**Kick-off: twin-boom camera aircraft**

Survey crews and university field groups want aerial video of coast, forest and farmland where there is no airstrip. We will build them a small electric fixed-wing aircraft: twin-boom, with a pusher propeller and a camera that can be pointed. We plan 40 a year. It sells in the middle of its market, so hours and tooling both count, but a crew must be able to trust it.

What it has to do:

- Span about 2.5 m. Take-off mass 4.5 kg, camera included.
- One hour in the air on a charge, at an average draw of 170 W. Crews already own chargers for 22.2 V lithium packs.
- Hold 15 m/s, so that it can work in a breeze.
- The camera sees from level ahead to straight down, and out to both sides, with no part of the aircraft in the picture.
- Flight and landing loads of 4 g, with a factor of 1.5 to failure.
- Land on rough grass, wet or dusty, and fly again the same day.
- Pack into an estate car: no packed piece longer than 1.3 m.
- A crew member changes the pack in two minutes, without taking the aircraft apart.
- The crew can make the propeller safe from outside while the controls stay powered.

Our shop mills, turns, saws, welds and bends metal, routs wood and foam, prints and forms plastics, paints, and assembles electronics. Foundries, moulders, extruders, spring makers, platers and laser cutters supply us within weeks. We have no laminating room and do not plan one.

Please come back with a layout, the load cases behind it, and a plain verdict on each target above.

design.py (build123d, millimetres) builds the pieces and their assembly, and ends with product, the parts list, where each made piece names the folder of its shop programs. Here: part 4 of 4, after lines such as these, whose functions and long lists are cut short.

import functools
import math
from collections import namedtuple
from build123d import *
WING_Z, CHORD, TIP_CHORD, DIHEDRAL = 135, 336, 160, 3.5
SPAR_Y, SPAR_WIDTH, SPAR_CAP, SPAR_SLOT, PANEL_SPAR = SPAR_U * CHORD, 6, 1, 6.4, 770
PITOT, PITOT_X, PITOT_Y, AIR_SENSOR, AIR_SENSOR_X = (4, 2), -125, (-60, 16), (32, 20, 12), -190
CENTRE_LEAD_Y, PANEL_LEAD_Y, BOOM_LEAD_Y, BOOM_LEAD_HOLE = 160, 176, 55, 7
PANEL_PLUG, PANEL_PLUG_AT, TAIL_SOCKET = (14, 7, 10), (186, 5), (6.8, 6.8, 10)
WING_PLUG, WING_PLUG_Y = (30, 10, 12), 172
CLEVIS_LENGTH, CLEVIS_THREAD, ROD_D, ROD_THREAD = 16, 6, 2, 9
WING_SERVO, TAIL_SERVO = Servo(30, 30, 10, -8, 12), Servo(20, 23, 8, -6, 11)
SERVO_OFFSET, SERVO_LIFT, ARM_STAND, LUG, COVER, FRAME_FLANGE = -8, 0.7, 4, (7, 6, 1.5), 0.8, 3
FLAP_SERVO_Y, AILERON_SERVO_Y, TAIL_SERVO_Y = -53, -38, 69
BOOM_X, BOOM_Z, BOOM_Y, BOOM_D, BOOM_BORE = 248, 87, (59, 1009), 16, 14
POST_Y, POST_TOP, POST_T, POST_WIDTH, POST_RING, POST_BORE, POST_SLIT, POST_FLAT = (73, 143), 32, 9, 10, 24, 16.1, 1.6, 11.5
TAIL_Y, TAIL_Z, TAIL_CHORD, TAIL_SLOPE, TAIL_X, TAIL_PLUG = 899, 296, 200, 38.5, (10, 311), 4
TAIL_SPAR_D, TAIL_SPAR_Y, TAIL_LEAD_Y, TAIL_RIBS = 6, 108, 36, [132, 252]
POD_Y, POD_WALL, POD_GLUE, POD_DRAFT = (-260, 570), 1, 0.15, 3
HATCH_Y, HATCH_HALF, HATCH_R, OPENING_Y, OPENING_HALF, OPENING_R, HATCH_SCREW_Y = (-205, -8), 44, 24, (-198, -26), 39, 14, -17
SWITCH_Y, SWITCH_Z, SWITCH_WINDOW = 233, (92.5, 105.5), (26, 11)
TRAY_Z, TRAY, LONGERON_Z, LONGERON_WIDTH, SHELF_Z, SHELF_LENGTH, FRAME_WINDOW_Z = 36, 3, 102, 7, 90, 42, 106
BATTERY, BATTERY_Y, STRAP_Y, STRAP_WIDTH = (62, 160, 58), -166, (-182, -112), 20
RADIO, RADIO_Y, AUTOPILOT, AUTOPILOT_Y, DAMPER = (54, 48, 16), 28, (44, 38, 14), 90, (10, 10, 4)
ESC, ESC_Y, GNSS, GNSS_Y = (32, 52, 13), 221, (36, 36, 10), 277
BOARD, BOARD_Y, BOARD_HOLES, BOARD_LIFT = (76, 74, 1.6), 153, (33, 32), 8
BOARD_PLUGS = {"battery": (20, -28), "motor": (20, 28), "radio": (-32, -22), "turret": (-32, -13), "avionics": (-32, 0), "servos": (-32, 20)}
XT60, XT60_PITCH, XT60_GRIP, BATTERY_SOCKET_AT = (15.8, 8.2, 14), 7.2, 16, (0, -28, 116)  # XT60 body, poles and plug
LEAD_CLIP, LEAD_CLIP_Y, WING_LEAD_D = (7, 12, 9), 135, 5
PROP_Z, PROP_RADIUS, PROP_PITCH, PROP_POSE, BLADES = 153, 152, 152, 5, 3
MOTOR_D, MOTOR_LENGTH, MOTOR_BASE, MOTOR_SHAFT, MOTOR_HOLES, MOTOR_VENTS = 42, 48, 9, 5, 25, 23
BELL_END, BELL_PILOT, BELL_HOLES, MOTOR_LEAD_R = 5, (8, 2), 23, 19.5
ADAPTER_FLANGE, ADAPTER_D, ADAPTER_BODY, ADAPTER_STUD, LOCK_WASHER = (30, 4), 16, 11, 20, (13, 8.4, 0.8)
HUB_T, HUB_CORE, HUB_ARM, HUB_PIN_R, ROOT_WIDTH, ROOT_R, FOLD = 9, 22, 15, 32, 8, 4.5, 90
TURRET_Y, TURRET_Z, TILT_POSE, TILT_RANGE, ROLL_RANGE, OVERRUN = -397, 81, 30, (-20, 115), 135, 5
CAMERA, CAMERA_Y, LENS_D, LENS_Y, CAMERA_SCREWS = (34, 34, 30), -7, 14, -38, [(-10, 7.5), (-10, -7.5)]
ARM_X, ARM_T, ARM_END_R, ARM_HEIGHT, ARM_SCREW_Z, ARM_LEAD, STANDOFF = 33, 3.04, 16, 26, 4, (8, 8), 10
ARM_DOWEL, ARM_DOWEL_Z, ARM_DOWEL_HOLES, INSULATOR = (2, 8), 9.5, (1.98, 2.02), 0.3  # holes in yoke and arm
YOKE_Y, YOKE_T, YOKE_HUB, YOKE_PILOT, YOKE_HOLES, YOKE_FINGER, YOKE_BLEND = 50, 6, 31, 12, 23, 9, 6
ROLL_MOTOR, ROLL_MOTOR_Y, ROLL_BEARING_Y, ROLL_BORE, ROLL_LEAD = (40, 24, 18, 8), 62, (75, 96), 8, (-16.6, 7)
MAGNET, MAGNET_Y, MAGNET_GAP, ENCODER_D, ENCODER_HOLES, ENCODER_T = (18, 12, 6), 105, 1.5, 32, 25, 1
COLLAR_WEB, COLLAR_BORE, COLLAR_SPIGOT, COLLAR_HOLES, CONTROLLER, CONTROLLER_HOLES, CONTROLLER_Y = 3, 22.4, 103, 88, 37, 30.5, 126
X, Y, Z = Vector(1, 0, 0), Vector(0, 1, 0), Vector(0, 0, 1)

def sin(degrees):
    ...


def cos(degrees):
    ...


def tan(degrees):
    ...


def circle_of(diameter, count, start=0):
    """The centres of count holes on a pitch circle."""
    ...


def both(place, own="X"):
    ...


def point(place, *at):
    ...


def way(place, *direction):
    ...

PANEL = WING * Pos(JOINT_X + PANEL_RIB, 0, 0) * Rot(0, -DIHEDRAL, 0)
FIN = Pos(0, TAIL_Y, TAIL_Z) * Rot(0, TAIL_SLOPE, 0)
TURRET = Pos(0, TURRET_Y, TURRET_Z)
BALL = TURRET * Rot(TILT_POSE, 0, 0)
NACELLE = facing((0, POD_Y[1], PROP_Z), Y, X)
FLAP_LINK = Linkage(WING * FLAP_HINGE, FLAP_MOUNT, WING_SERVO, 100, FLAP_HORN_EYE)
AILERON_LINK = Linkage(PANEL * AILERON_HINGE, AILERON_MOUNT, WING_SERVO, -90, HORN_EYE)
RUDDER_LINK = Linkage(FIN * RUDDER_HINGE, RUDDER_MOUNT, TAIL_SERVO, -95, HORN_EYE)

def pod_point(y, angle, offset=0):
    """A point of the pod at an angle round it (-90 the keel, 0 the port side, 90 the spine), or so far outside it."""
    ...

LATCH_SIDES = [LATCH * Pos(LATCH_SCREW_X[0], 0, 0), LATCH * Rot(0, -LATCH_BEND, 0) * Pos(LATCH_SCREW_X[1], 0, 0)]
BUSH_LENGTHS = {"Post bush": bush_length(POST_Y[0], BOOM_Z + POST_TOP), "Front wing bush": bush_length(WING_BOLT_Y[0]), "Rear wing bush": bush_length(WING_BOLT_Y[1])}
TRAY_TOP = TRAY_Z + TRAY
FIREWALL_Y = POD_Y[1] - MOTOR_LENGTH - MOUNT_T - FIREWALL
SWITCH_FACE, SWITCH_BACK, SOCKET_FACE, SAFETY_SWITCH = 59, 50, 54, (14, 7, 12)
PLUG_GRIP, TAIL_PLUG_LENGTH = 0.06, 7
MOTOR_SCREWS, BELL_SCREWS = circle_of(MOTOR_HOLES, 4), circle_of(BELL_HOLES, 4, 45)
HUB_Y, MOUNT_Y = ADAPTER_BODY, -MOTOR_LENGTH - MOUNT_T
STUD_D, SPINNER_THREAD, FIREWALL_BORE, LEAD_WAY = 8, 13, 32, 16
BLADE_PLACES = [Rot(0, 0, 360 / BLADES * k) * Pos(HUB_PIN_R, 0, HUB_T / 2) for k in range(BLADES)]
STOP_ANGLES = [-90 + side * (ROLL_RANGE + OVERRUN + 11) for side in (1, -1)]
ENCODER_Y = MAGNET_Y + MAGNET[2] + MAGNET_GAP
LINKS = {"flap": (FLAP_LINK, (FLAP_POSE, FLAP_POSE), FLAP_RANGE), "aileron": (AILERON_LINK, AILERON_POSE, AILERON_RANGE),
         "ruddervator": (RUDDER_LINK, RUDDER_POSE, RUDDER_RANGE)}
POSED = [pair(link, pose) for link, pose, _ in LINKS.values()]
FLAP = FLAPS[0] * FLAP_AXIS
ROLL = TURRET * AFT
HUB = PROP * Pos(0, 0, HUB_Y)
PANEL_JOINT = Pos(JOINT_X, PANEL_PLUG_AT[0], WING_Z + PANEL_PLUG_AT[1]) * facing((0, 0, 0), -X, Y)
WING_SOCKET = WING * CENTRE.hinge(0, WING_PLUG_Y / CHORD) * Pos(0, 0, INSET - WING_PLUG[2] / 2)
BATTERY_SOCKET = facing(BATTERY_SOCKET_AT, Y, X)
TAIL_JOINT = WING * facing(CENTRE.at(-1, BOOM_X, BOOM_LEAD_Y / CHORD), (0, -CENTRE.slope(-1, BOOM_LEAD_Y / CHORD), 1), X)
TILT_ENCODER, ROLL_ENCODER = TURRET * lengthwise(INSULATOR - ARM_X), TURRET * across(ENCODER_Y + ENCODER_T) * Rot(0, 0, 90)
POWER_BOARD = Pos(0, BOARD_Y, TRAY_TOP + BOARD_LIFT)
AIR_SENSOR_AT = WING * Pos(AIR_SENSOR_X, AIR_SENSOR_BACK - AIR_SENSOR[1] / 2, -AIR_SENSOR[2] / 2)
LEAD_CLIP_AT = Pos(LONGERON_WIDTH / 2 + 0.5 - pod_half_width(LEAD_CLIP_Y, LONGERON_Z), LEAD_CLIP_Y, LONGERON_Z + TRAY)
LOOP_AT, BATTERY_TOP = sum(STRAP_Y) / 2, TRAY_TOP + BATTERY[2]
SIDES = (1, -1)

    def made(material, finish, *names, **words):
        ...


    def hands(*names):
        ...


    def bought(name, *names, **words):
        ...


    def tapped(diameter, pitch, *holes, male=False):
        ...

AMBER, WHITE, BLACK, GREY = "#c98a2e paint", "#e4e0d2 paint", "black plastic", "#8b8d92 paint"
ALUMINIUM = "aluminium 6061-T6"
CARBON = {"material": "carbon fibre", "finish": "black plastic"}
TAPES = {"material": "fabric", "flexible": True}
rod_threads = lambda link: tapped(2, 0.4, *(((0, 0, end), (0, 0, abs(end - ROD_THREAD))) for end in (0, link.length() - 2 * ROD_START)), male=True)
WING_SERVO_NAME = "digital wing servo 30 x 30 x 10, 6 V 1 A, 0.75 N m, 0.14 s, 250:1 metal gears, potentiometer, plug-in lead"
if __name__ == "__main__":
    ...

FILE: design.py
    TAIL_SERVO_NAME = "digital micro servo 23 x 20 x 8, 6 V 0.5 A, 0.5 N m, 0.1 s, 250:1 metal gears, potentiometer, plug-in lead"
    MOTOR_NAME = "brushless outrunner motor 4250, 430 rpm/V, 22.2 V 700 W, bell threaded for a bolt-on adapter, two shielded bearings"
    ROLL_MOTOR_NAME, TILT_MOTOR_NAME = "frameless brushless torque motor 40 x 8, 12 V 0.1 N m", "frameless brushless gimbal motor 2806, 12 V 0.06 N m"

    pieces = {
        **made("plywood", AMBER, "Centre bottom skin", "Centre top skin", "Flap skin", "Centre joint rib", "Flap hinge spar", "Aileron hinge spar",
               "Flap spar", *hands("bottom skin", "top skin", "root rib")),
        **made("plywood", WHITE, "Tail outer skin", "Tail hinge spar", *hands("tail inner skin")),
        **made("plywood", "plywood", "Centre spar", "Panel spar", "Front hardpoint", "Boom hardpoint", "Rear hardpoint", "Centre socket rib",
               "Panel socket rib", "Spar doubler", "Nose frame", "Front wing frame", "Rear wing frame", "Front former", "Rear former", "Heel frame", "Firewall",
               "Front keel", "Middle keel", "Rear keel", "Battery tray", "Avionics tray", "Receiver shelf", "Front longeron", "Rear longeron"),
        **made("spruce", "spruce", "Sleeve bed"),
        **made("cedar", AMBER, "Centre leading edge", *hands("leading edge", "tip block", "aileron")),
        **made("cedar", WHITE, "Tail leading edge", *hands("ruddervator")),
        **made("foam", "#dcc08a plastic", "Centre front core", "Centre rear core", "Flap core", *hands("panel core", "tail core")),
        **made("foam", "dark grey plastic", "Autopilot damper"),
        **made("ASA", "#e4e0d2 plastic", *hands("pod shell")),
        **made("ASA", "#dcc08a plastic", "Flap servo cover", "Aileron servo cover"),
        **made("ASA", "#e4e0d2 plastic", "Tail servo cover"),
        **made("PETG", "clear", "Nose window"),
        **made("PET", "clear", "Encoder insulator"),
        **made("PA12", WHITE, "Nose shroud", "Apex connector", *hands("tail foot", "scoop")),
        **made("PA12", "white plastic", "Latch block", "Wing servo frame", "Tail servo frame", "Front wing seat", "Rear wing seat", "Hatch block",
               "Socket bracket", "Flap horn"),
        **made("PA12", BLACK, "Hatch", "Belly pad", "Switch panel", "Control horn", *hands("ball half")),
        **made("PA12", "#dcc08a paint", "Belly plate", "Boom plate"),
        **made("PA12", GREY, "Turret collar"),
        **made(ALUMINIUM, "aluminium", "Joiner sleeve", "Boom post", "Motor mount", "Propeller hub", "Roll housing", "Bearing spacer", "Roll shaft", "Yoke",
               "Fork arm", "Tilt stub", *BUSH_LENGTHS),
        **made(ALUMINIUM, "aluminium", "Propeller adapter", threads=tapped(8, 1.25, ((0, 0, HUB_Y + ADAPTER_STUD), (0, 0, HUB_Y + HUB_T)), male=True)),
        **made(ALUMINIUM, "black anodised aluminium", "Spinner", threads=tapped(8, 1.25, ((0, 0, 0), (0, 0, SPINNER_THREAD)))),
        **made("aluminium 5052-H32", "black anodised aluminium", "Panel latch"),
        **made("stainless spring steel 301", "stainless steel", "Tail skid"),
        **{name: piece for key, (link, *_) in LINKS.items()
           for name, piece in made("stainless steel 304", "stainless steel", f"{key.capitalize()} pushrod", threads=rod_threads(link)).items()},
        **made("FR4", "green", "Power board", "Encoder board"),

        **bought("pultruded carbon strip 6 x 1 x 826", "Centre spar cap", grams=7.7, **CARBON),
        **bought("pultruded carbon strip 6 x 1 x 769", "Panel spar cap", grams=7.2, **CARBON),
        **bought("roll-wrapped carbon tube 5/8 inch, wall 1, 298 long", "Wing joiner", grams=22, **CARBON),
        **bought("roll-wrapped carbon tube 16 x 14 x 950, drilled to order", "Boom", grams=69, **CARBON),
        **bought("pultruded carbon tube 6 x 4 x 307", "Tail spar", grams=7.5, **CARBON),
        **bought("fabric hinge tape 18 wide, for a flap", "Flap hinge tape", finish=AMBER, grams=1, **TAPES),
        **bought("fabric hinge tape 18 wide, for the port aileron", "Port aileron tape", finish=AMBER, grams=1, **TAPES),
        **bought("fabric hinge tape 18 wide, for the starboard aileron", "Starboard aileron tape", finish=AMBER, grams=1, **TAPES),
        **bought("fabric hinge tape 18 wide, for the port ruddervator", "Port ruddervator tape", finish=WHITE, grams=1, **TAPES),
        **bought("fabric hinge tape 18 wide, for the starboard ruddervator", "Starboard ruddervator tape", finish=WHITE, grams=1, **TAPES),
        **bought("self-adhesive wear tape 0.5 thick, 234 long", "Front keel tape", finish="#d8d6cc plastic", material="TPU", flexible=True, grams=3),
        **bought("self-adhesive wear tape 0.5 thick, 238 long", "Rear keel tape", finish="#d8d6cc plastic", material="TPU", flexible=True, grams=3),
        **bought("grey cloth tape 41 wide", "Seam tape", finish="#8b8d92 plastic", grams=3, **TAPES),
        **bought("grey cloth tape 30 wide, 45 long", "Tape patch", finish="#8b8d92 plastic", grams=0.4, **TAPES),
        # Glass tape is limp as it is laid, and hard once its epoxy has cured
        **bought("glass tape 25 wide, 307 long", "Front keel band", finish="white plastic", grams=3, **TAPES),
        **bought("glass tape 40 wide, 290 long, trimmed to the keel", "Rear keel band", finish="white plastic", grams=3, **TAPES),
        **bought("glass tape 25 wide, 265 long", "Spine band", finish="white plastic", grams=3, **TAPES),
        **bought("hook-and-loop strap 20 wide", "Battery strap", finish=BLACK, grams=4, **TAPES),
        **bought("self-adhesive webbing loop 20 wide", "Lifting loop", finish=BLACK, grams=2, **TAPES),
        **bought("self-adhesive nylon cable clip for a 5 lead", "Lead clip", finish="white plastic", material="PA6", grams=0.6),
        # Each arm comes with its servo; its spline and centre screw are left out
        **bought(WING_SERVO_NAME, "Wing servo", finish=BLACK, material="aluminium", grams=21),
        **bought(WING_SERVO_NAME, "Wing servo arm", finish=BLACK, material="aluminium", grams=1),
        **bought(TAIL_SERVO_NAME, "Tail servo", finish=BLACK, material="aluminium", grams=9),
        **bought(TAIL_SERVO_NAME, "Tail servo arm", finish=BLACK, material="aluminium", grams=1),
        **bought("sprung steel clevis clip M2", "Clevis", finish="blackened steel", material="spring steel", flexible=True, grams=0.7,
                 threads=tapped(2, 0.4, ((0, CLEVIS_LENGTH, 0), (0, CLEVIS_LENGTH - CLEVIS_THREAD, 0)))),
        **bought("nylon push rivet clip for a 3 hole", "Boom button", finish=BLACK, material="PA6", grams=0.1),
        **bought("aluminium spacer 5 x 3.2 x 17", "Crush sleeve", finish="black anodised aluminium", material="aluminium", grams=0.5),
        **bought("aluminium spacer 5 x 3.4 x 15", "Guard sleeve", finish="black anodised aluminium", material="aluminium", grams=0.4),
        **bought("silicone grommet for a 4 hole", "Arm grommet", finish="black rubber", material="silicone", grams=0.1),
        **bought("silicone sleeve grommet 4 x 2.4 x 34", "Housing lead sleeve", finish="black rubber", material="silicone", grams=0.3),
        **bought("keyed 3-pin panel socket 6 V 5 A", "Panel socket", finish="green plastic", material="PA6", grams=1.5),
        **bought("keyed 3-pin panel plug 6 V 5 A", "Panel plug", finish="green plastic", material="PA6", grams=1.5),
        **bought("keyed 14-pin wing socket 6 V 5 A", "Wing socket", finish=BLACK, material="PA6", grams=5),
        **bought("keyed 14-pin wing plug 6 V 5 A", "Wing plug", finish=BLACK, material="PA6", grams=5),
        **bought("keyed round 3-pin latching socket 6 V 3 A", "Tail socket", finish=BLACK, material="PA6", grams=0.8),
        **bought("keyed round 3-pin latching plug 6 V 3 A", "Tail plug", finish=BLACK, material="PA6", grams=0.6),
        **bought("XT60 socket 60 A", "Arming socket", "Battery socket", finish=BLACK, material="PA6", grams=4),
        **bought("XT60 plug 60 A", "Battery plug", finish="yellow plastic", material="PA6", grams=4),
        **bought("XT60 loop plug 60 A with pull tab", "Arming plug", finish=BLACK, material="PA6", grams=5),
        **bought("sealed safety push switch 5 V with lamp", "Safety switch", finish=BLACK, material="PA6", grams=2),
        **bought("lithium battery pack 6S 22.2 V 10 Ah with protection board and thermistor", "Battery", finish="#2f5fa8 plastic", grams=1200),
        **bought("data and video radio 2.4 GHz with encoder and printed antenna, 12 V 5 W", "Radio", finish="dark grey plastic", grams=55),
        **bought("autopilot with gyros, accelerometers and barometer, 5 V 2 W", "Autopilot", finish="#d9702a plastic", material="ABS", grams=35),
        **bought("sensorless brushless motor controller 6S 60 A with brake", "Motor controller", finish=BLACK, material="aluminium", grams=50),
        **bought("satellite receiver, 5 V 0.3 W", "Satellite receiver", finish=BLACK, material="ABS", grams=16),
        **bought("airspeed sensor with compass, CAN, 5 V 0.3 W", "Airspeed sensor", finish=BLACK, material="ABS", grams=9),
        **bought("pitot-static tube 4 x 76 with two hose stems", "Pitot tube", finish="aluminium", material="aluminium", grams=2),
        **bought("self-adhesive finned heat sink 25 x 25 x 14", "Heat sink", finish="black anodised aluminium", material="aluminium", grams=8),
        **bought("two-axis brushless gimbal controller 12 V 1.5 A, 30.5 hole square", "Turret controller", finish="green plastic", material="FR4", grams=8),
        **bought("daylight colour zoom camera module with inertial sensor, 12 V 3 W", "Camera", finish=BLACK, material="aluminium", grams=70,
                 threads=tapped(2, 0.4, *(((hand * CAMERA[0] / 2, y, z), (hand * (CAMERA[0] / 2 - 4.5), y, z)) for hand in SIDES for y, z in CAMERA_SCREWS))),
        **bought(MOTOR_NAME, "Propeller motor stator", finish="copper", material="aluminium", grams=125,
                 threads=tapped(3, 0.5, *(((x, y, -MOTOR_LENGTH), (x, y, 7 - MOTOR_LENGTH)) for x, y in MOTOR_SCREWS))),
        **bought(MOTOR_NAME, "Propeller motor rotor", finish="blackened steel", material="steel", grams=75,
                 threads=tapped(3, 0.5, *(((x, y, 0), (x, y, -BELL_END)) for x, y in BELL_SCREWS))),
        **bought(ROLL_MOTOR_NAME, "Roll motor stator", finish="copper", material="steel", grams=34),
        **bought(ROLL_MOTOR_NAME, "Roll motor rotor", finish="steel", material="steel", grams=11),
        **bought(TILT_MOTOR_NAME, "Tilt motor stator", finish="copper", material="steel", grams=17),
        **bought(TILT_MOTOR_NAME, "Tilt motor rotor", finish="steel", material="steel", grams=12),
        **bought("diametric ring magnet N42 18 x 12 x 6", "Encoder magnet", finish="chrome", material="steel", grams=6.4),
        **bought("folding propeller blade 12 x 6, carbon-filled nylon, 8 root", "Propeller blade", finish=BLACK, material="PA6-GF30", grams=8),
        **bought("wave washer 18.5 x 15.2, 18 N at 0.7", "Roll wave washer", finish="steel", material="spring steel", flexible=True, grams=0.2),
        **bought("wave washer 8.2 x 6.2, 6 N at 0.7", "Tilt wave washer", finish="steel", material="spring steel", flexible=True, grams=0.03),
        **bought("DIN 471 circlip 15 x 1", "Roll circlip", finish="blackened steel", material="spring steel", flexible=True, grams=0.7),
        **bought("serrated safety washer M8, 13 x 8.4 x 0.8", "Spinner washer", finish="blackened steel", material="spring steel", grams=0.5),
        **bought("pronged tee nut M3", "Tee nut", finish="zinc steel", material="steel", grams=0.9, threads=tapped(3, 0.5, ((0, 0, -5), (0, 0, 1)))),
        **bought("aluminium hexagon standoff M3 x 8", "Board standoff", finish="aluminium", material="aluminium", grams=0.3,
                 threads=tapped(3, 0.5, ((0, 0, BOARD_LIFT), (0, 0, 0)))),
        **bought("aluminium male-female standoff M3 x 10", "Shroud standoff", finish="aluminium", material="aluminium", grams=0.5,
                 threads=tapped(3, 0.5, ((0, 0, STANDOFF), (0, 0, 3))) + tapped(3, 0.5, ((0, 0, 0), (0, 0, -3)), male=True)),
        **bought("BEARING 6802", "Roll bearing outer ring", "Roll bearing inner ring"),
        **bought("BEARING 686", "Tilt bearing outer ring", "Tilt bearing inner ring"),
        **bought("ISO2338 5x14", "Anti-twist pin"),
        **bought("hardened dowel pin ISO 8734 4 x 24", "Roll stop pin", finish="steel", material="hardened steel", grams=2.4),
        **bought("ISO2338 2x12", "Drive pin"),
        **bought("ISO2338 2x8", "Arm dowel"),
        **bought("ISO7089 M5", "Bolt washer"),
        **bought("ISO2338 3x6", "Tilt stop pin"),
        **bought("INSERT M3x6", "Latch insert", "Foot insert", "Hatch insert"),
        **bought("INSERT M5x8", "Seat insert"),
        **bought("ISO7380 M3x6", "Board screw, thread lock", "Housing screw, thread lock"),
        **bought("ISO7380 M3x6", "Shroud screw, thread lock", finish="blackened steel"),
        **bought("ISO7380 M3x8", "Motor screw, thread lock", "Arm screw, thread lock"),
        **bought("ISO7380 M3x8", "Latch screw, locking patch", "Hatch screw, locking patch", finish="blackened steel"),
        **bought("ISO7380 M3x10", "Yoke screw, thread lock"),
        **bought("ISO7380 M3x25", "Boom clamp screw, thread lock", "Skid screw, thread lock", finish="blackened steel"),
        **bought("ISO7380 M5x45", "Post bolt, thread lock", "Front wing bolt, locking patch"),
        **bought("ISO7380 M5x30", "Rear wing bolt, locking patch"),
        **bought("ISO4762 M2x6", "Camera screw, thread lock"),
        **bought("ISO4762 M3x6", "Roll stop screw, thread lock"),
        **bought("ISO4762 M3x8", "Adapter screw, thread lock"),
        **bought("ISO4762 M3x10", "Mount screw, thread lock"),
        **bought("ISO4762 M3x12", "Collar screw, thread lock"),
        **bought("ISO4762 M3x20", "Blade pin"),
        **bought("ISO10511 M3", "Blade nut"),
        **bought("ISO4032 M2", "Clevis lock nut"),
        **bought("ISO7045 M2x4", "Tilt encoder screw, thread lock"),
        **bought("TAPPING 2.2x6.5", "Servo screw", "Roll encoder screw"),
        **bought("TAPPING 2.9x9.5", "Controller screw"),
    }

    # ------------------------------------------------------------ bodies, joins and joints

    def of(name, *numbers):
        return [f"{name}-{number}" for number in numbers or (1,)]

    def each(name, count):
        return of(name, *range(1, count + 1))

    def joined(how, first, *others):
        return [[first, second, how] for second in others]

    def hinge(name, on, moves, place, axis=X, **words):
        return {"name": name, "type": "hinge", "on": on, "moves": moves, "at": list(place.position), "axis": list(way(place, *axis)), **words}

    def put(copies, direction=None, travel=None, **words):
        copies = [copies] if isinstance(copies, str) else copies
        return {"put": copies, **({"from": list(direction), "travel": travel} if direction else {}), **words}

    def group(name, *steps):
        return {"group": name, "steps": list(steps)}

    SEAM_BANDS = ("Front keel band", "Rear keel band", "Spine band")
    SIDE_NAMES = ((1, "Port", 1), (2, "Starboard", -1))  # copy number, name, hand
    bodies = {
        "airframe": [],
        "turret fork": ["Roll shaft-1", "Roll motor rotor-1", "Roll wave washer-1", "Roll circlip-1", "Encoder magnet-1", "Yoke-1", "Roll stop pin-1",
                        "Tilt motor stator-1", "Encoder board-2", "Encoder insulator-1", "Nose shroud-1", "Nose window-1",
                        *each("Yoke screw, thread lock", 4), *each("Arm screw, thread lock", 4), *each("Arm dowel", 4), *each("Arm grommet", 3),
                        *(copy for name in ("Roll bearing inner ring", "Fork arm", "Tilt stub", "Tilt stop pin", "Tilt bearing inner ring", "Tilt wave washer",
                                            "Tilt encoder screw, thread lock", "Shroud standoff", "Shroud screw, thread lock") for copy in each(name, 2))],
        "camera ball": ["Port ball half-1", "Starboard ball half-1", "Camera-1", "Tilt motor rotor-1", "Encoder magnet-2", *each("Tilt bearing outer ring", 2),
                        "Heat sink-1", *each("Camera screw, thread lock", 4)],
        "propeller": ["Propeller motor rotor-1", "Propeller adapter-1", "Drive pin-1", "Propeller hub-1", "Spinner washer-1", "Spinner-1",
                      *each("Adapter screw, thread lock", 4), *each("Blade pin", BLADES), *each("Blade nut", BLADES)],
        **{f"blade {k + 1}": of("Propeller blade", k + 1) for k in range(BLADES)},
    }
    joints = [
        hinge("turret roll", "airframe", "turret fork", TURRET, Y, range=[-ROLL_RANGE, ROLL_RANGE]),
        # The camera sees out from 7 degrees up to 94 down; the rest of the travel parks the lens behind the shroud
        hinge("turret tilt", "turret fork", "camera ball", TURRET, range=[end - TILT_POSE for end in TILT_RANGE]),
        hinge("propeller", "airframe", "propeller", NACELLE, Z),
        # Spin throws the blades open and the airflow lays them back; aft they have no stop but each other
        *(hinge(f"blade {k + 1} fold", "propeller", f"blade {k + 1}", HUB * place, -Y, range=[0, FOLD], holds_by="load")
          for k, place in enumerate(BLADE_PLACES)),
    ]
    stops = [{"joint": f"blade {k + 1} fold", "at": 0, "between": [f"Propeller blade-{k + 1}", "Propeller hub-1"]} for k in range(BLADES)]
    drives = [
        {"joint": "turret roll", "by": ["Roll motor stator-1", "Roll motor rotor-1"], "rated": 0.1, "peak": 0.25, "speed": 90},
        {"joint": "turret tilt", "by": ["Tilt motor stator-1", "Tilt motor rotor-1"], "rated": 0.06, "peak": 0.15, "speed": 90},
        {"joint": "propeller", "by": ["Propeller motor stator-1", "Propeller motor rotor-1"], "rated": 0.6, "peak": 0.9, "speed": 60000},
    ]
    loops, joins, rigging = [], [], {}
    for row, ((kind, (link, pose, limits)), (surfaces, arms, rods)) in enumerate(zip(LINKS.items(), POSED)):
        for n, side, hand in SIDE_NAMES:
            name, count = f"{side.lower()} {kind}", 2 * row + n
            size, number = ("Tail", n) if kind == "ruddervator" else ("Wing", count)
            servo, arm, rod = f"{size} servo-{number}", f"{size} servo arm-{number}", f"{kind.capitalize()} pushrod-{n}"
            clevises, nuts = (of(piece, 2 * count - 1, 2 * count) for piece in ("Clevis", "Clevis lock nut"))
            skin = {"flap": "Centre bottom skin-1", "aileron": f"{side} bottom skin-1", "ruddervator": f"{side} tail inner skin-1"}[kind]
            back, down = way(surfaces[n - 1], 0, 1, 0), way(both(link.hinge * link.mount)[n - 1], 0, 0, -1)
            if kind == "flap":
                tape, face, horn = f"Flap hinge tape-{n}", f"Flap skin-{n + 2}", f"Flap horn-{n}"
                bodies[name] = [f"Flap core-{n}", f"Flap skin-{n}", face, f"Flap spar-{n}", horn]
                joins += joined("glue", f"Flap spar-{n}", f"Flap skin-{n}", face, horn) + joined("glue", f"Flap core-{n}", f"Flap skin-{n}", face)
                build = [put(face), put(f"Flap core-{n}", Z, 30), put(f"Flap spar-{n}", Z, 30), put(f"Flap skin-{n}", Z, 30),
                         put(horn, -way(FLAP, 0, 1, 0), 15)]
            else:
                tape, face, horn = f"{side} {kind} tape-1", f"{side} {kind}-1", f"Control horn-{count - 2}"
                bodies[name] = [face, horn]
                joins += joined("glue", face, horn)
                build = [put(face), put(horn, way(surfaces[n - 1], 0, 0, -1), 20)]
            bodies |= {f"{name} servo arm": [arm], f"{name} rod": [rod, *clevises, *nuts]}
            joins += joined("glue", tape, skin, face) + joined("glue", skin, f"{size} servo frame-{number}")
            joints += [hinge(name, "airframe", name, surfaces[n - 1], range=[end - pose[n - 1] for end in limits], flexes=tape),
                       hinge(f"{name} servo", "airframe", f"{name} servo arm", arms[n - 1], X * hand),
                       hinge(f"{name} rod", f"{name} servo arm", f"{name} rod", rods[n - 1])]
            loops.append({"between": [f"{name} rod", name], "at": list(point(rods[n - 1], 0, link.length(), 0)), "axis": list(way(rods[n - 1], 1, 0, 0))})
            rated, peak, speed = {"flap": (0.5, 0.65, 400), "aileron": (0.4, 0.65, 400), "ruddervator": (0.35, 0.45, 500)}[kind]
            drives.append({"joint": name, "by": [servo, arm], "rated": rated, "peak": peak, "speed": speed})
            screws, along = of("Servo screw", *range(6 * count - 5, 6 * count + 1)), way(rods[n - 1], 0, 1, 0)
            cover = [put(f"{'Tail' if kind == 'ruddervator' else kind.capitalize()} servo cover-{n}", down, 20), put(screws[2:], down, 15)]
            fit_rod = [group(f"{name} rod", put(rod), *(put(ends[k], along * sense, 10) for ends in (nuts, clevises) for k, sense in enumerate((-1, 1)))),
                       put(f"@{name} rod", along if kind == "flap" else down, 80 if kind == "flap" else 20)]
            fit_surface = [group(name, *build), put(f"@{name}", back if kind == "flap" else back + down, 40), put(tape, down, 10)]
            rigging[name] = [put([servo, arm], down, 30), put(screws[:2], down, 20),
                             *(fit_rod + fit_surface + cover if kind == "flap" else cover + fit_surface + fit_rod)]

    centre_inside = ["Centre front core-1", "Centre rear core-1", "Centre leading edge-1", "Flap hinge spar-1", *each("Front hardpoint", 4),
                     *each("Boom hardpoint", 2), *each("Rear hardpoint", 2), *each("Centre joint rib", 2), *each("Centre socket rib", 2)]
    joins += [
        *joined("glue", "Centre bottom skin-1", "Centre spar cap-1", "Wing socket-1", *each("Tail socket", 2), *each("Latch block", 2), *each("Boom plate", 2),
                *centre_inside),
        *joined("glue", "Centre top skin-1", "Centre spar cap-2", *centre_inside),
        *joined("glue", "Centre spar-1", "Centre front core-1", "Centre rear core-1", *each("Centre spar cap", 2), *each("Front hardpoint", 4),
                *each("Boom hardpoint", 2), *each("Centre joint rib", 2), *each("Centre socket rib", 2)),
        *joined("glue", "Centre leading edge-1", "Centre front core-1", *each("Centre joint rib", 2)),
        *([f"Post bush-{n}", hardpoint, "glue"] for n, hardpoint in enumerate([*of("Front hardpoint", 3, 4), *each("Boom hardpoint", 2)], 1)),
        *([f"{end} wing bush-{n}", f"{end} hardpoint-{n}", "glue"] for end in ("Front", "Rear") for n in (1, 2)),
        ["Pitot tube-1", "Centre leading edge-1", "glue"], ["Airspeed sensor-1", "Centre front core-1", "glue"],
        *joined("glue", "Flap hinge spar-1", "Centre rear core-1", *each("Rear hardpoint", 2), *each("Centre joint rib", 2)),
        # Plugs are held by their contacts and latches, and pull out by hand
        *([f"{name} plug-{n}", f"{name} socket-{n}", "press"] for name, n in (("Wing", 1), ("Arming", 1), ("Battery", 1), ("Tail", 1), ("Tail", 2))),
        *joined("glue", "Port pod shell-1", "Starboard pod shell-1", "Switch panel-1"),
        *joined("glue", "Switch panel-1", "Arming socket-1", "Safety switch-1"),
        *joined("glue", "Socket bracket-1", "Battery socket-1", *each("Front longeron", 2)),
        ["Lifting loop-1", "Battery-1", "glue"], ["Lead clip-1", "Rear longeron-2", "glue"], ["Tape patch-1", "Port pod shell-1", "glue"],
        *joined("glue", "Front keel-1", "Nose frame-1", "Front wing frame-1", "Battery tray-1", "Front former-1", "Rear former-1", "Front keel band-1"),
        *joined("glue", "Middle keel-1", "Front wing frame-1", "Rear wing frame-1", "Avionics tray-1"),
        *joined("glue", "Rear keel-1", "Rear wing frame-1", "Heel frame-1", "Firewall-1", "Rear keel band-1"),
        *joined("glue", "Battery tray-1", "Front former-1", "Rear former-1"),
        # Radio, motor controller, autopilot and receiver stick on foam tape, and can be peeled off
        *joined("glue", "Battery tray-1", "Nose frame-1", "Front wing frame-1", "Radio-1"),
        *joined("glue", "Avionics tray-1", "Front wing frame-1", "Rear wing frame-1", "Motor controller-1", *each("Autopilot damper", 4)),
        *joined("glue", "Autopilot-1", *each("Autopilot damper", 4)),
        *joined("glue", "Receiver shelf-1", "Rear wing frame-1", "Satellite receiver-1"),
        ["Front wing seat-1", "Front wing frame-1", "glue"], ["Rear wing seat-1", "Rear wing frame-1", "glue"],
        # The straps are threaded through the tray before the pod is closed; only their ends are closed over the battery
        *joined("tie", "Battery-1", *each("Battery strap", 2)), *joined("glue", "Battery tray-1", *each("Battery strap", 2)),
        *joined("press", "Nose frame-1", *each("Tee nut", 4)), *joined("press", "Firewall-1", *of("Tee nut", 5, 6, 7, 8)),
        # All brass inserts are melted in
        *joined("press", "Front wing seat-1", *of("Seat insert", 1, 2)), *joined("press", "Rear wing seat-1", *of("Seat insert", 3, 4)),
        ["Hatch insert-1", "Hatch block-1", "press"], ["Seam tape-1", "Turret collar-1", "glue"],
        *([f"Latch insert-{n}", f"Latch block-{n}", "press"] for n in range(1, 5)),
        *joined("glue", "Roll housing-1", "Roll motor stator-1"), ["Housing lead sleeve-1", "Roll housing-1", "press"],
        *joined("glue", "Roll shaft-1", "Roll motor rotor-1", "Encoder magnet-1"),
        ["Roll circlip-1", "Roll shaft-1", "snap"], ["Roll stop pin-1", "Yoke-1", "press"], ["Drive pin-1", "Propeller adapter-1", "press"],
        ["Tilt motor stator-1", "Tilt stub-1", "glue"], ["Arm grommet-3", "Tilt stub-2", "press"],
        ["Tilt motor rotor-1", "Port ball half-1", "glue"], ["Encoder magnet-2", "Starboard ball half-1", "glue"], ["Nose window-1", "Nose shroud-1", "glue"],
        ["Heat sink-1", "Camera-1", "glue"], *joined("press", "Yoke-1", *each("Arm dowel", 4)),
    ]
    latch_block = lambda k, n, up: [group(f"latch block {k}", put(f"Latch block-{k}"), put(f"Latch insert-{k}", way(both(LATCH_SIDES[k > 2])[n - 1], 0, 0, -1), 10)),
                                    put(f"@latch block {k}", up, 40)]
    centre_steps = [
        put("Centre bottom skin-1"), put("Centre spar cap-1", Z, 40), put("Centre spar-1", Z, 50), put("Centre spar cap-2", Z, 20),
        put(["Wing socket-1", *each("Tail socket", 2), *each("Wing servo frame", 2)], Z, 50), *latch_block(1, 1, Z), *latch_block(2, 2, Z),
        put(["Centre front core-1", "Centre rear core-1"], Z, 50), put("Flap hinge spar-1", Z, 50), put("Centre leading edge-1", -Y, 20),
        put([*each("Front hardpoint", 4), *each("Boom hardpoint", 2), *each("Rear hardpoint", 2), *each("Centre socket rib", 2)], Z, 50),
        put([*each("Post bush", 4), *each("Front wing bush", 2), *each("Rear wing bush", 2), "Airspeed sensor-1"], Z, 50), put("Pitot tube-1", -Y, 30),
        put([*each("Sleeve bed", 2), *each("Spar doubler", 2)], Z, 50),
    ]
    aircraft, tail_steps = [], [put("Apex connector-1")]
    for n, side, hand in SIDE_NAMES:
        out, panel, fin = X * hand, both(PANEL)[n - 1], both(FIN)[n - 1]
        span, up, fin_span, fin_up = way(panel, hand, 0, 0), way(panel, 0, 0, 1), way(fin, hand, 0, 0), way(fin, 0, 0, 1)
        bottom, top, core, edge, rib, tip = (f"{side} {name}-1" for name in ("bottom skin", "top skin", "panel core", "leading edge", "root rib", "tip block"))
        spar, hinge_spar, socket_rib = f"Panel spar-{n}", f"Aileron hinge spar-{n}", f"Panel socket rib-{n}"
        caps, sleeve = of("Panel spar cap", n, n + 2), f"Joiner sleeve-{n + 2}"
        inner, outer, tail_core_copy, foot = f"{side} tail inner skin-1", f"Tail outer skin-{n}", f"{side} tail core-1", f"{side} tail foot-1"
        tail_inside = [tail_core_copy, f"Tail leading edge-{n}", f"Tail hinge spar-{n}", "Apex connector-1", foot]
        joins += [
            *joined("glue", f"Joiner sleeve-{n}", f"Centre joint rib-{n}", f"Centre socket rib-{n}", f"Sleeve bed-{n}", f"Spar doubler-{n}"),
            [f"Sleeve bed-{n}", "Centre spar-1", "glue"], *joined("glue", f"Sleeve bed-{n + 2}", spar, sleeve), [f"Spar doubler-{n + 2}", sleeve, "glue"],
            *joined("glue", f"Spar doubler-{n}", f"Centre joint rib-{n}", f"Centre socket rib-{n}"),
            *joined("glue", f"Centre joint rib-{n}", f"Panel socket-{n}", f"Latch block-{n}"),
            *joined("glue", bottom, core, edge, rib, tip, hinge_spar, socket_rib, caps[0], f"Latch block-{n + 2}"),
            *joined("glue", top, core, edge, rib, tip, hinge_spar, socket_rib, caps[1]),
            *joined("glue", spar, core, rib, socket_rib, *caps), *joined("glue", core, edge, tip, hinge_spar),
            *joined("glue", rib, edge, sleeve, f"Anti-twist pin-{n}", f"Panel plug-{n}", f"Spar doubler-{n + 2}"),
            *joined("glue", socket_rib, sleeve, f"Spar doubler-{n + 2}"), [f"Wing joiner-{n}", sleeve, "glue"],
            *joined("glue", inner, *tail_inside), *joined("glue", outer, *tail_inside),
            *joined("glue", f"Tail spar-{n}", tail_core_copy, "Apex connector-1", foot),
            *joined("press", foot, *of("Foot insert", n, n + 2)), *joined("glue", f"Boom-{n}", *of("Crush sleeve", n, n + 2), *of("Guard sleeve", n, n + 2)),
            [f"Boom button-{n}", f"Boom-{n}", "snap"],
            *joined("glue", f"{side} pod shell-1", f"{side} scoop-1", f"Front longeron-{n}", f"Rear longeron-{n}", *(f"{name}-1" for name in (
                "Nose frame", "Front wing frame", "Rear wing frame", "Battery tray", "Avionics tray", "Receiver shelf", "Front wing seat", "Rear wing seat",
                "Front former", "Rear former", "Heel frame", "Firewall", "Middle keel",
                "Hatch block", "Belly plate", "Belly pad", "Front keel tape", "Rear keel tape", "Seam tape", *SEAM_BANDS))),
            *joined("glue", f"Front longeron-{n}", "Nose frame-1", "Front wing frame-1"), [f"Rear longeron-{n}", "Front wing frame-1", "glue"],
            *joined("press", f"Fork arm-{n}", f"Tilt stub-{n}", f"Tilt stop pin-{n}"),
            [f"Tilt bearing outer ring-{n}", f"{side} ball half-1", "glue"], [f"Arm grommet-{n}", f"Fork arm-{n}", "press"],
            [f"Tilt bearing inner ring-{n}", f"Tilt stub-{n}", "press"],  # a push fit, which the wave washer slides until the balls bear
        ]
        centre_steps += [put(f"Centre joint rib-{n}", out, 20), put(f"Joiner sleeve-{n}", out, 160), put(f"Panel socket-{n}", out, 20)]
        aircraft.append(group(f"{side.lower()} panel",
            put(bottom), put(caps[0], up, 40), put(spar, up, 50), put(caps[1], up, 20), put(f"Wing servo frame-{n + 2}", up, 50), *latch_block(n + 2, n, up),
            put(core, up, 50), put(hinge_spar, up, 40), put(edge, -Y, 20), put(socket_rib, up, 50), put([f"Sleeve bed-{n + 2}", f"Spar doubler-{n + 2}"], up, 50),
            put(rib, -span, 20), put(sleeve, -out, 160),
            put([f"Anti-twist pin-{n}", f"Panel plug-{n}"], -out, 20), put(f"Wing joiner-{n}", -out, 160), put(top, up, 30), put(tip, span, 20),
            *rigging[f"{side.lower()} aileron"]))
        tail_steps += [
            group(f"{side.lower()} tail panel", put(inner), put([f"Tail spar-{n}", f"Tail servo frame-{n}", f"Tail hinge spar-{n}"], fin_up, 30),
                  put(tail_core_copy, fin_up, 30), put(f"Tail leading edge-{n}", -Y, 20), put(outer, fin_up, 20)),
            put(f"@{side.lower()} tail panel", fin_span, 30),
            group(f"{side.lower()} foot", put(foot), put(of("Foot insert", n, n + 2), -Z, 20)), put(f"@{side.lower()} foot", fin_span, 30),
            *rigging[f"{side.lower()} ruddervator"],
            put(f"Boom-{n}", -Z, 30), put(of("Crush sleeve", n, n + 2) + of("Guard sleeve", n, n + 2), -Z, 20), put(f"Tail skid-{n}", -Z, 10),
            put(of("Skid screw, thread lock", n, n + 2), -Z, 30)]

    order = [
        # The plywood skeleton plugs together square on the bench, and then goes into the starboard shell as one piece.
        group("skeleton",
              group("battery deck", put("Front keel-1"), put(["Front former-1", "Rear former-1"], Z, 40), put("Battery tray-1", Z, 10)),
              group("avionics deck", put("Middle keel-1"), put("Avionics tray-1", Z, 10), put(each("Board standoff", 4), Z, 10),
                    put(each("Board screw, thread lock", 4), -Z, 10), put(each("Autopilot damper", 4), Z, 10)),
              group("nose frame", put("Nose frame-1"), put(each("Tee nut", 4), Y, 10)),
              group("firewall", put("Firewall-1"), put(of("Tee nut", 5, 6, 7, 8), -Y, 10)),
              group("front seat", put("Front wing seat-1"), put(of("Seat insert", 1, 2), -Z, 10)),
              group("rear seat", put("Rear wing seat-1"), put(of("Seat insert", 3, 4), -Z, 10)),
              group("rear keel", put("Rear keel-1"), put("Heel frame-1", Z, 15), put("@firewall", Y, 10)),
              group("socket bracket", put("Socket bracket-1"), put("Battery socket-1", -Y, 20)),
              put("Front wing frame-1"), put("@battery deck", -Y, 10), put("@nose frame", -Y, 10), put("@avionics deck", Y, 10),
              put("Rear wing frame-1", Y, 10), put("@front seat", Y, 10), put("@rear seat", -Y, 10), put("Receiver shelf-1", Y, 10), put("@rear keel", Y, 10),
              *(put(f"{end} longeron-{n}", X * hand, 20) for n, _, hand in SIDE_NAMES for end in ("Front", "Rear")),
              put("@socket bracket", Z, 10), put("Lead clip-1", Z, 10)),
        group("pod",
              put("Starboard pod shell-1"), put([f"{name}-1" for name in SEAM_BANDS], X, 40), put("@skeleton", X, 140),
              group("hatch block", put("Hatch block-1"), put("Hatch insert-1", Z, 10)), put("@hatch block", X, 140),
              group("port shell", put("Port pod shell-1"), group("switches", put("Switch panel-1"), put(["Arming socket-1", "Safety switch-1"], -X, 20)),
                    put("@switches", -X, 80), put("Port scoop-1", X, 20)),
              put("@port shell", X, 80), put("Starboard scoop-1", -X, 20),
              put(["Belly plate-1", "Belly pad-1", "Front keel tape-1", "Rear keel tape-1"], -Z, 20), put("Tape patch-1", X, 20),
              put("Satellite receiver-1", path=[[0, 0, 1], [0, -85, 0], [0, 0, 60]]), put("Motor controller-1", path=[[0, 0, 20], [0, -40, 0], [0, 0, 100]]),
              put("Radio-1", Z, 120), put("Autopilot-1", path=[[0, 0, 20], [0, 20, 0], [0, 0, 100]]), put("Power board-1", Z, 110),
              put(of("Board screw, thread lock", 5, 6, 7, 8), Z, 110),
              group("motor", put(["Propeller motor stator-1", "Propeller motor rotor-1"]), put("Motor mount-1", -Y, 20),
                    put(each("Motor screw, thread lock", 4), -Y, 20)),
              put("@motor", Y, 60), put(each("Mount screw, thread lock", 4), Y, 60)),
        put("@pod"),
        group("turret",
              put("Roll housing-1"), put("Roll motor stator-1", -Y, 20), put(["Roll bearing outer ring-1", "Roll bearing inner ring-1"], Y, 40),
              put("Bearing spacer-1", Y, 30), put(["Roll bearing outer ring-2", "Roll bearing inner ring-2"], Y, 20),
              *(put(f"Roll stop screw, thread lock-{k + 1}", way(ROLL, cos(angle), sin(angle), 0), 15) for k, angle in enumerate(STOP_ANGLES)),
              group("roll shaft", put("Roll shaft-1"), put("Roll motor rotor-1", Y, 50)), put("@roll shaft", -Y, 60), put("Roll wave washer-1", Y, 15),
              put("Roll circlip-1", Y, 15), put("Encoder magnet-1", Y, 10),
              group("yoke", put("Yoke-1"), put("Roll stop pin-1", Y, 10), put(of("Arm dowel", 1, 3), X, 10), put(of("Arm dowel", 2, 4), -X, 10)),
              put("@yoke", -Y, 30), put(each("Yoke screw, thread lock", 4), -Y, 20),
              put("Turret collar-1", Y, 30), put(each("Housing screw, thread lock", 4), Y, 45), put("Housing lead sleeve-1", Y, 60),
              put("Encoder board-1", Y, 40), put(each("Roll encoder screw", 2), Y, 40), put("Turret controller-1", Y, 20),
              put(each("Controller screw", 4), Y, 30),
              group("ball", put("Camera-1"), put("Heat sink-1", way(BALL, 0, 1, 0), 10), *(step for n, side, hand in SIDE_NAMES for step in (
                  put(f"{side} ball half-1", X * hand, 45), put(of("Camera screw, thread lock", n, n + 2), X * hand, 25),
                  put([f"Tilt bearing outer ring-{n}", f"Tilt bearing inner ring-{n}"], X * hand, 20))),
                  put("Tilt motor rotor-1", X, 15), put("Encoder magnet-2", -X, 15)),
              put("@ball", -Y, 60),
              group("port arm", put("Fork arm-1"), put(["Tilt stub-1", "Tilt stop pin-1"], -X, 10), put(["Tilt motor stator-1", "Tilt wave washer-1"], -X, 20),
                    put(["Shroud standoff-1", "Arm grommet-1"], X, 10)),
              group("starboard arm", put("Fork arm-2"), put(["Tilt stub-2", "Tilt stop pin-2"], X, 10), put("Encoder insulator-1", X, 20),
                    put(["Encoder board-2", "Tilt wave washer-2"], X, 20), put(each("Tilt encoder screw, thread lock", 2), X, 10), put(["Shroud standoff-2", *of("Arm grommet", 2, 3)], -X, 10)),
              put("@port arm", X, 30), put(of("Arm screw, thread lock", 1, 3), X, 15), put("@starboard arm", -X, 30),
              put(of("Arm screw, thread lock", 2, 4), -X, 15)),
        put("@turret", -Y, 20), put(each("Collar screw, thread lock", 4), -Y, 190), put("Seam tape-1", in_place="wound"),
        group("shroud", put("Nose shroud-1"), put("Nose window-1", Y, 160)), put("@shroud", -Y, 160), put("Shroud screw, thread lock-1", X, 15),
        put("Shroud screw, thread lock-2", -X, 15),
        group("centre wing", *centre_steps, put("Centre top skin-1", Z, 30), *rigging["port flap"], *rigging["starboard flap"],
              put(each("Boom plate", 2), -Z, 20), put(each("Boom post", 4), -Z, 20), put(each("Bolt washer", 8), Z, 20),
              put(each("Post bolt, thread lock", 4), Z, 55), put("Wing plug-1", way(WING_SOCKET, 0, 0, -1), 20)),  # plugged in with the wing held over the pod
        put("@centre wing", Z, 100), put([*each("Front wing bolt, locking patch", 2), *each("Rear wing bolt, locking patch", 2)], Z, 55),
        group("tail", *tail_steps), put("@tail", Y, 120), put(each("Boom clamp screw, thread lock", 4), -Z, 35),
        *(put(f"Boom button-{n}", path=[[0, 0, 6], [hand * 30, 0, 0]]) for n, _, hand in SIDE_NAMES),
        put(each("Tail plug", 2), way(TAIL_JOINT, 0, 0, -1), 10),
        *aircraft, put("@port panel", X, 170), put("@starboard panel", -X, 170), put(each("Panel latch", 2), -Z, 20),
        *(put(f"Latch screw, locking patch-{2 * k + n}", way(both(side)[n - 1], 0, 0, -1), 15) for k, side in enumerate(LATCH_SIDES) for n in (1, 2)),
        group("battery", put("Battery-1"), put("Lifting loop-1", Z, 10)), put("@battery", path=[[0, 54, 0], [0, 0, 120]]),
        put(each("Battery strap", 2), in_place="wound"), put("Battery plug-1", path=[[0, -10, 0], [0, 0, 50]]),
        put("Hatch-1", turn={"at": list(pod_point(HATCH_Y[0] + 2, 90)), "axis": list(X), "angle": 2.5}, path=[[0, 7, 0.3], [0, 0, 30]]),
        put("Hatch screw, locking patch-1", Z, 15),
        group("adapter", put("Propeller adapter-1"), put("Drive pin-1", Y, 15)), put("@adapter", Y, 20), put(each("Adapter screw, thread lock", 4), Y, 30),
        group("propeller", put("Propeller hub-1"), *(step for k, place in enumerate(BLADE_PLACES) for step in (
            put(f"Propeller blade-{k + 1}", way(HUB * place, 1, 0, 0), 20), put(f"Blade pin-{k + 1}", way(HUB * place, 0, -1, 0), 22),
            put(f"Blade nut-{k + 1}", way(HUB * place, 0, 1, 0), 10)))),
        put("@propeller", Y, 40), put("Spinner washer-1", Y, 20), put("Spinner-1", Y, 20), put("Arming plug-1", X, 20),
    ]


    def cable(diameter, finish, *route):
        """A cable round the corners of a route. A body's name in the route carries the corners after it."""
        body, stops = "airframe", []
        for item in route:
            if isinstance(item, str):
                body = item
            else:
                stops.append((body, Vector(item)))
        legs = [b - a for (_, a), (_, b) in zip(stops, stops[1:])]
        room = [leg.length * (0.95 if k in (0, len(legs) - 1) else 0.48) for k, leg in enumerate(legs)]
        through = [(*stops[0], legs[0])]
        for k, (body, corner) in enumerate(stops[1:-1]):
            reach = min(max(5 * diameter * tan(legs[k].get_angle(legs[k + 1]) / 2), diameter), room[k], room[k + 1])
            through += [(body, corner - legs[k].normalized() * reach, legs[k]), (body, corner + legs[k + 1].normalized() * reach, legs[k + 1])]
        through.append((*stops[-1], legs[-1]))
        return {"d": diameter, "finish": finish, "through": [[body, list(at), list(along.normalized())] for body, at, along in through]}

    def from_board(plug, height, rise, pole=0):
        """The first two corners of a cable that rises from a plug of the power board."""
        x, y = BOARD_PLUGS[plug]
        return [point(POWER_BOARD, x + pole * XT60_PITCH / 2, y, BOARD[2] + z) for z in (height, rise)]

    def battery_routes(pole):
        """From the pack to its plug, and from the socket to the power board."""
        x, y, z = point(BATTERY_SOCKET, pole * XT60_PITCH / 2, 0, 0)
        start, side = BATTERY_END - 8, x + pole * 14  # the leads leave the pack's top in a bow, long enough to reach out of the hatch
        lead = [(side, start, BATTERY_TOP), (side, start, z + 8), (side + pole * 8, start + 22, z + 8), (x, y - XT60_GRIP - 18, z), (x, y - XT60_GRIP, z)]
        return lead, [(x, y + XT60[2], z), (x, 10, z), (x + 16, 50, 96), (x + 18, 80, 92), *from_board("battery", 15, 40, pole)[::-1]]

    RED, DARK, GREY_LEAD = "red rubber", "black rubber", "grey rubber"
    PILOT_TOP, ESC_TOP, RADIO_TOP, GNSS_MIDDLE = TRAY_TOP + DAMPER[2] + AUTOPILOT[2], TRAY_TOP + ESC[2], TRAY_TOP + RADIO[2], SHELF_Z + TRAY + GNSS[2] / 2
    BATTERY_END, ARMING_BACK, CONTROLLER_BACK = BATTERY_Y + BATTERY[1] / 2, SOCKET_FACE - XT60[2], TURRET_Y + CONTROLLER_Y + 6
    from_pilot = lambda x, y, z: [(x, AUTOPILOT_Y + y, PILOT_TOP), (x, AUTOPILOT_Y + y, z)]
    to_turret = lambda side, z: [(side * 44, 30, z), (side * 44, -205, z), (side * 40, -222, z + 12), (side * 8, -250, z + 13), (side * 8, -256, z - 4),
                                 (side * 8, CONTROLLER_BACK, z - 4)]

    # Supply rails
    #   22.2 V, 35 A: battery, through its plug under the hatch and 12 AWG to the power board's shunt, through the arming plug to the 60 A motor controller.
    #     Pulling that plug stops the motor and leaves the servos alive. Standing at full throttle on a full pack, the motor takes 29 A at 9,900 rpm.
    #   6 V, 5 A: power board to the autopilot's servo rail, and on through the wing plug to six servos.
    #   5 V, 1 A: power board to autopilot, satellite receiver, airspeed sensor and safety switch, with the current and voltage signals.
    #   12 V, 2.5 A: power board to radio and turret controller, which feeds both gimbal motors, both encoders and the camera.
    # Cooling air: in at the hatch's ramp, over battery, boards and motor controller, through the firewall and the motor, and out at the nacelle's open end.
    #   The two scoops blow on the motor's bell.
    # Drivers and inputs
    #   Propeller motor: three phases from the motor controller, whose throttle lead comes from the autopilot. The safety switch blocks the throttle.
    #   Servos: each has its own driver and potentiometer, on a three-core lead from the wing socket;
    #     ailerons through the panel plugs, ruddervators through the tail plugs and the booms.
    #   Roll motor and roll encoder: straight to the turret controller. Tilt motor, tilt encoder and camera: through the hollow roll shaft, where they twist.
    #   Each encoder has six cores of 32 AWG: 3.3 V, ground and SPI.
    #   The turret controller takes its commands from the autopilot and passes the video to the radio.
    #   Airspeed sensor and compass: in the wing, 190 from the battery's paired leads, on a four-core bus through the wing plug.
    #     Two hoses join it to the pitot tube.
    # Most leads of several cores are drawn as one round cable, and the small plugs at boards and units are left out
    cables = [
        *(cable(4, finish, *route) for pole, finish in ((1, RED), (-1, DARK)) for route in battery_routes(pole)),
        cable(4, RED, *from_board("motor", 15, 42, 1), (10, SWITCH_Y - XT60_PITCH / 2, SWITCH_Z[0]), (ARMING_BACK, SWITCH_Y - XT60_PITCH / 2, SWITCH_Z[0])),
        cable(4, RED, (ARMING_BACK, SWITCH_Y + XT60_PITCH / 2, SWITCH_Z[0]), (8, SWITCH_Y + XT60_PITCH / 2, SWITCH_Z[0]), (8, ESC_Y - 8, ESC_TOP)),
        cable(4, DARK, *from_board("motor", 15, 40, -1), (-8, ESC_Y - 8, 88), (-8, ESC_Y - 8, ESC_TOP)),
        *(cable(4, finish, (x, ESC_Y + 18, ESC_TOP), (x, ESC_Y + 18, 72), (x, 425, 72), (x, FIREWALL_Y - 22, PROP_Z - MOTOR_LEAD_R),
                (x, POD_Y[1] - MOTOR_LENGTH + 1.5, PROP_Z - MOTOR_LEAD_R))
          for x, finish in ((-4.2, RED), (0, "yellow rubber"), (4.2, DARK))),
        cable(3, RED, *from_board("servos", 9, 34), *from_pilot(-12, 15, 82)[::-1]),
        cable(2.5, GREY_LEAD, *from_board("avionics", 7, 27), *from_pilot(-18, 15, 75)[::-1]),
        cable(2.5, RED, *from_board("radio", 7, 22), (-33, RADIO_Y + 40, 70), (-20, RADIO_Y + 14, 70), (-20, RADIO_Y + 14, RADIO_TOP)),
        cable(2.5, RED, *from_board("turret", 7, 42), *to_turret(-1, 92)),
        cable(2.5, GREY_LEAD, *from_pilot(-6, -14, 87), *to_turret(-1, 87)),
        cable(2, DARK, (10, RADIO_Y + 20, RADIO_TOP), (10, RADIO_Y + 20, 97), *to_turret(1, 95)),
        cable(2.5, GREY_LEAD, *from_pilot(2, -14, 72), (2, RADIO_Y + 14, 72), (2, RADIO_Y + 14, RADIO_TOP)),
        cable(2.5, GREY_LEAD, *from_pilot(-6, 15, 72), (-13, ESC_Y - 20, 72), (-13, ESC_Y - 20, ESC_TOP)),
        cable(3, GREY_LEAD, *from_pilot(-18, 0, GNSS_MIDDLE), (-10, 220, GNSS_MIDDLE), (-10, GNSS_Y - GNSS[1] / 2, GNSS_MIDDLE)),
        cable(2, GREY_LEAD, *from_pilot(10, 0, 102), (30, 200, 102), (30, SWITCH_Y, SWITCH_Z[1]), (SWITCH_FACE - SAFETY_SWITCH[2], SWITCH_Y, SWITCH_Z[1])),
        # A loop between clip and plug lets the wing rise 200 off its saddle, so that a hand reaches the plug
        cable(WING_LEAD_D, DARK, *from_pilot(2, 12, 96), *(point(LEAD_CLIP_AT, 0, y, LEAD_CLIP[2] - 4) for y in (-24, 22)), (-42, 212, 108), (-20, 216, 110),
              (30, 212, 112), (48, 180, 112), (46, 128, 112), (20, 112, 110), (-8, 135, 92), point(WING_SOCKET, 0, 0, -35), point(WING_SOCKET, 0, 0, -10)),
        cable(2.5, GREY_LEAD, *(point(WING_SOCKET, 0, 0, WING_PLUG[2] + z) for z in (0, 9)), (-8, SPAR_Y + 25, WING_Z + 3), (-8, BOOM_LEAD_Y - 3, WING_Z + 1),
              (-20, BOOM_LEAD_Y - 3, WING_Z - 6), (PITOT_X, BOOM_LEAD_Y - 3, WING_Z - 6), (PITOT_X, AIR_SENSOR_AT.position.Y + 6, WING_Z - 4),
              point(AIR_SENSOR_AT, AIR_SENSOR[0] / 2, 6, 3)),
        *(cable(3, "clear", (PITOT_X + x, PITOT_Y[1], WING_Z), (PITOT_X + x, PITOT_Y[1] + 10 + 2 * x, WING_Z), point(AIR_SENSOR_AT, AIR_SENSOR[0] / 2, 2 * x - 3, AIR_SENSOR[2] / 2))
          for x in (1.5, -1.5)),
        cable(2, DARK, *(point(ROLL, *ROLL_LEAD, z) for z in (CONTROLLER_Y, ROLL_MOTOR_Y + ROLL_MOTOR[3]))),
        *(cable(0.4, finish, *(point(ROLL_ENCODER * Pos(*ARM_LEAD), *core, z) for z in (ENCODER_T + ENCODER_Y - CONTROLLER_Y, ENCODER_T)))
          for core, finish in zip(circle_of(1.2, 6), (RED, *[GREY_LEAD] * 4, DARK))),
    ]
    to_camera = lambda z: ((0, z), [(-ARM_X, 0, z), "camera ball", (-CAMERA[0] / 2, 0, z)])
    for finish, (x, z), hand, (end_y, end_z), end in ((DARK, (1.6, 0), 1, ARM_LEAD, [(ARM_X - 1, *ARM_LEAD)]),
                                                      (GREY_LEAD, (-0.4, 1.8), -1, ARM_LEAD, [(INSULATOR + ENCODER_T - ARM_X, *ARM_LEAD)]),
                                                      (RED, (-1.2, 0), -1, *to_camera(0.58)), (DARK, (-0.4, -1.8), -1, *to_camera(-0.58))):
        outside = hand * (ARM_X + ARM_T + 6.5)
        route = [(x, CONTROLLER_Y, z), "turret fork", (x, YOKE_Y - 6.5, z), (outside, YOKE_Y - 8, 2 * z), (outside, end_y, end_z), *end]
        cables.append(cable(1.1 if end_y == 0 else 1.6, finish, *(item if isinstance(item, str) else point(TURRET, *item) for item in route)))
    for hand in SIDES:
        side = lambda *route: [Vector(hand * at.X, at.Y, at.Z) for at in map(Vector, route)]
        from_socket = lambda x, rise: [point(WING_SOCKET, x, 0, WING_PLUG[2] + z) for z in (0, rise)]
        on_servo = lambda link, x, y: point(link.hinge * link.mount, x, y, SERVO_LIFT + link.servo.z / 2)
        flap_end, low, boom_y, beside = on_servo(FLAP_LINK, 3, -WING_SERVO.y / 2), WING_Z - 6, TAIL_Y + TAIL_LEAD_Y, BOOM_X + 4.4
        cables += [
            cable(3, DARK, *side(*from_socket(12, 11), (48, CENTRE_LEAD_Y + 2, low), (flap_end.X, CENTRE_LEAD_Y + 2, low), flap_end)),
            cable(3, DARK, *side(*from_socket(8, 13), (48, CENTRE_LEAD_Y - 2, low), (368, CENTRE_LEAD_Y - 2, low), point(PANEL_JOINT, 0, 0, 28),
                                 point(PANEL_JOINT, 0, 0, PANEL_PLUG[2]))),
            cable(3, DARK, *side(point(PANEL_JOINT, 0, 0, -PANEL_PLUG[2]), point(PANEL_JOINT, 0, 0, -22), point(PANEL, 55, PANEL_LEAD_Y, -2.5),
                                 point(PANEL, 350, PANEL_LEAD_Y, -2.5), on_servo(AILERON_LINK, SERVO_OFFSET - WING_SERVO.x / 2, 2))),
            cable(3, DARK, *side(*from_socket(3, 14), (4, SPAR_Y + 25, WING_Z - 1), (4, BOOM_LEAD_Y, WING_Z - 1), (22, BOOM_LEAD_Y, low + 1),
                                 point(TAIL_JOINT, -TAIL_SOCKET[0] / 2, 0, TAIL_SOCKET[2] - 2.5))),
            cable(3, DARK, *side(*(point(TAIL_JOINT, 0, 0, -TAIL_PLUG_LENGTH - z) for z in (0, 4)), (beside, BOOM_LEAD_Y - 14, BOOM_Z),
                                 (beside, POST_Y[1], BOOM_Z), (beside, boom_y, BOOM_Z - 2.5), (BOOM_X - 2, boom_y + 1, BOOM_Z + 15),
                                 on_servo(RUDDER_LINK, 0, TAIL_LEAD_Y - TAIL_SERVO_Y), on_servo(RUDDER_LINK, 0, -TAIL_SERVO.y / 2))),
        ]

    def flying(turns, flaps, ailerons, ruddervators, roll, tilt):
        surfaces = {f"{side.lower()} {kind}": angles[n - 1] - pose[n - 1]
                    for (kind, (_, pose, _)), angles in zip(LINKS.items(), ((flaps, flaps), ailerons, ruddervators)) for n, side, _ in SIDE_NAMES}
        return {"move": {"propeller": 360 * turns, "turret roll": roll, "turret tilt": tilt - TILT_POSE, **surfaces}, "seconds": 1.5}

    product = {
        "name": "Twin-boom fixed-wing pusher camera UAV",
        "yearly": 40,
        "pieces": pieces,
        "bodies": bodies,
        "joins": joins,
        "joints": joints,
        "stops": stops,
        "loops": loops,
        "drives": drives,
        "tools": [{"on": "Camera-1", "at": list(point(BALL, 0, LENS_Y, 0)),
                   "payload_kg": 0}],
        "balances": True,
        "tolerances": {"together": [["Yoke", "Fork arm"]]},  # the dowel holes are reamed with the arms screwed on and a bar through both stub holes
        "cables": cables,
        "order": order,
        "show": [
            flying(3, flaps=0, ailerons=(0, 0), ruddervators=(0, 0), roll=0, tilt=0),
            flying(6, flaps=0, ailerons=(20, -12), ruddervators=(-20, 20), roll=90, tilt=70),
            flying(9, flaps=0, ailerons=(-12, 20), ruddervators=(20, -20), roll=-90, tilt=90),
            flying(12, flaps=-35, ailerons=(0, 0), ruddervators=(10, 10), roll=0, tilt=TILT_POSE),
        ],
        "spec": {"grams": 4500, "size": [2500, None, None], "volts": 22.2, "watts": 170, "run_hours": 1},
    }
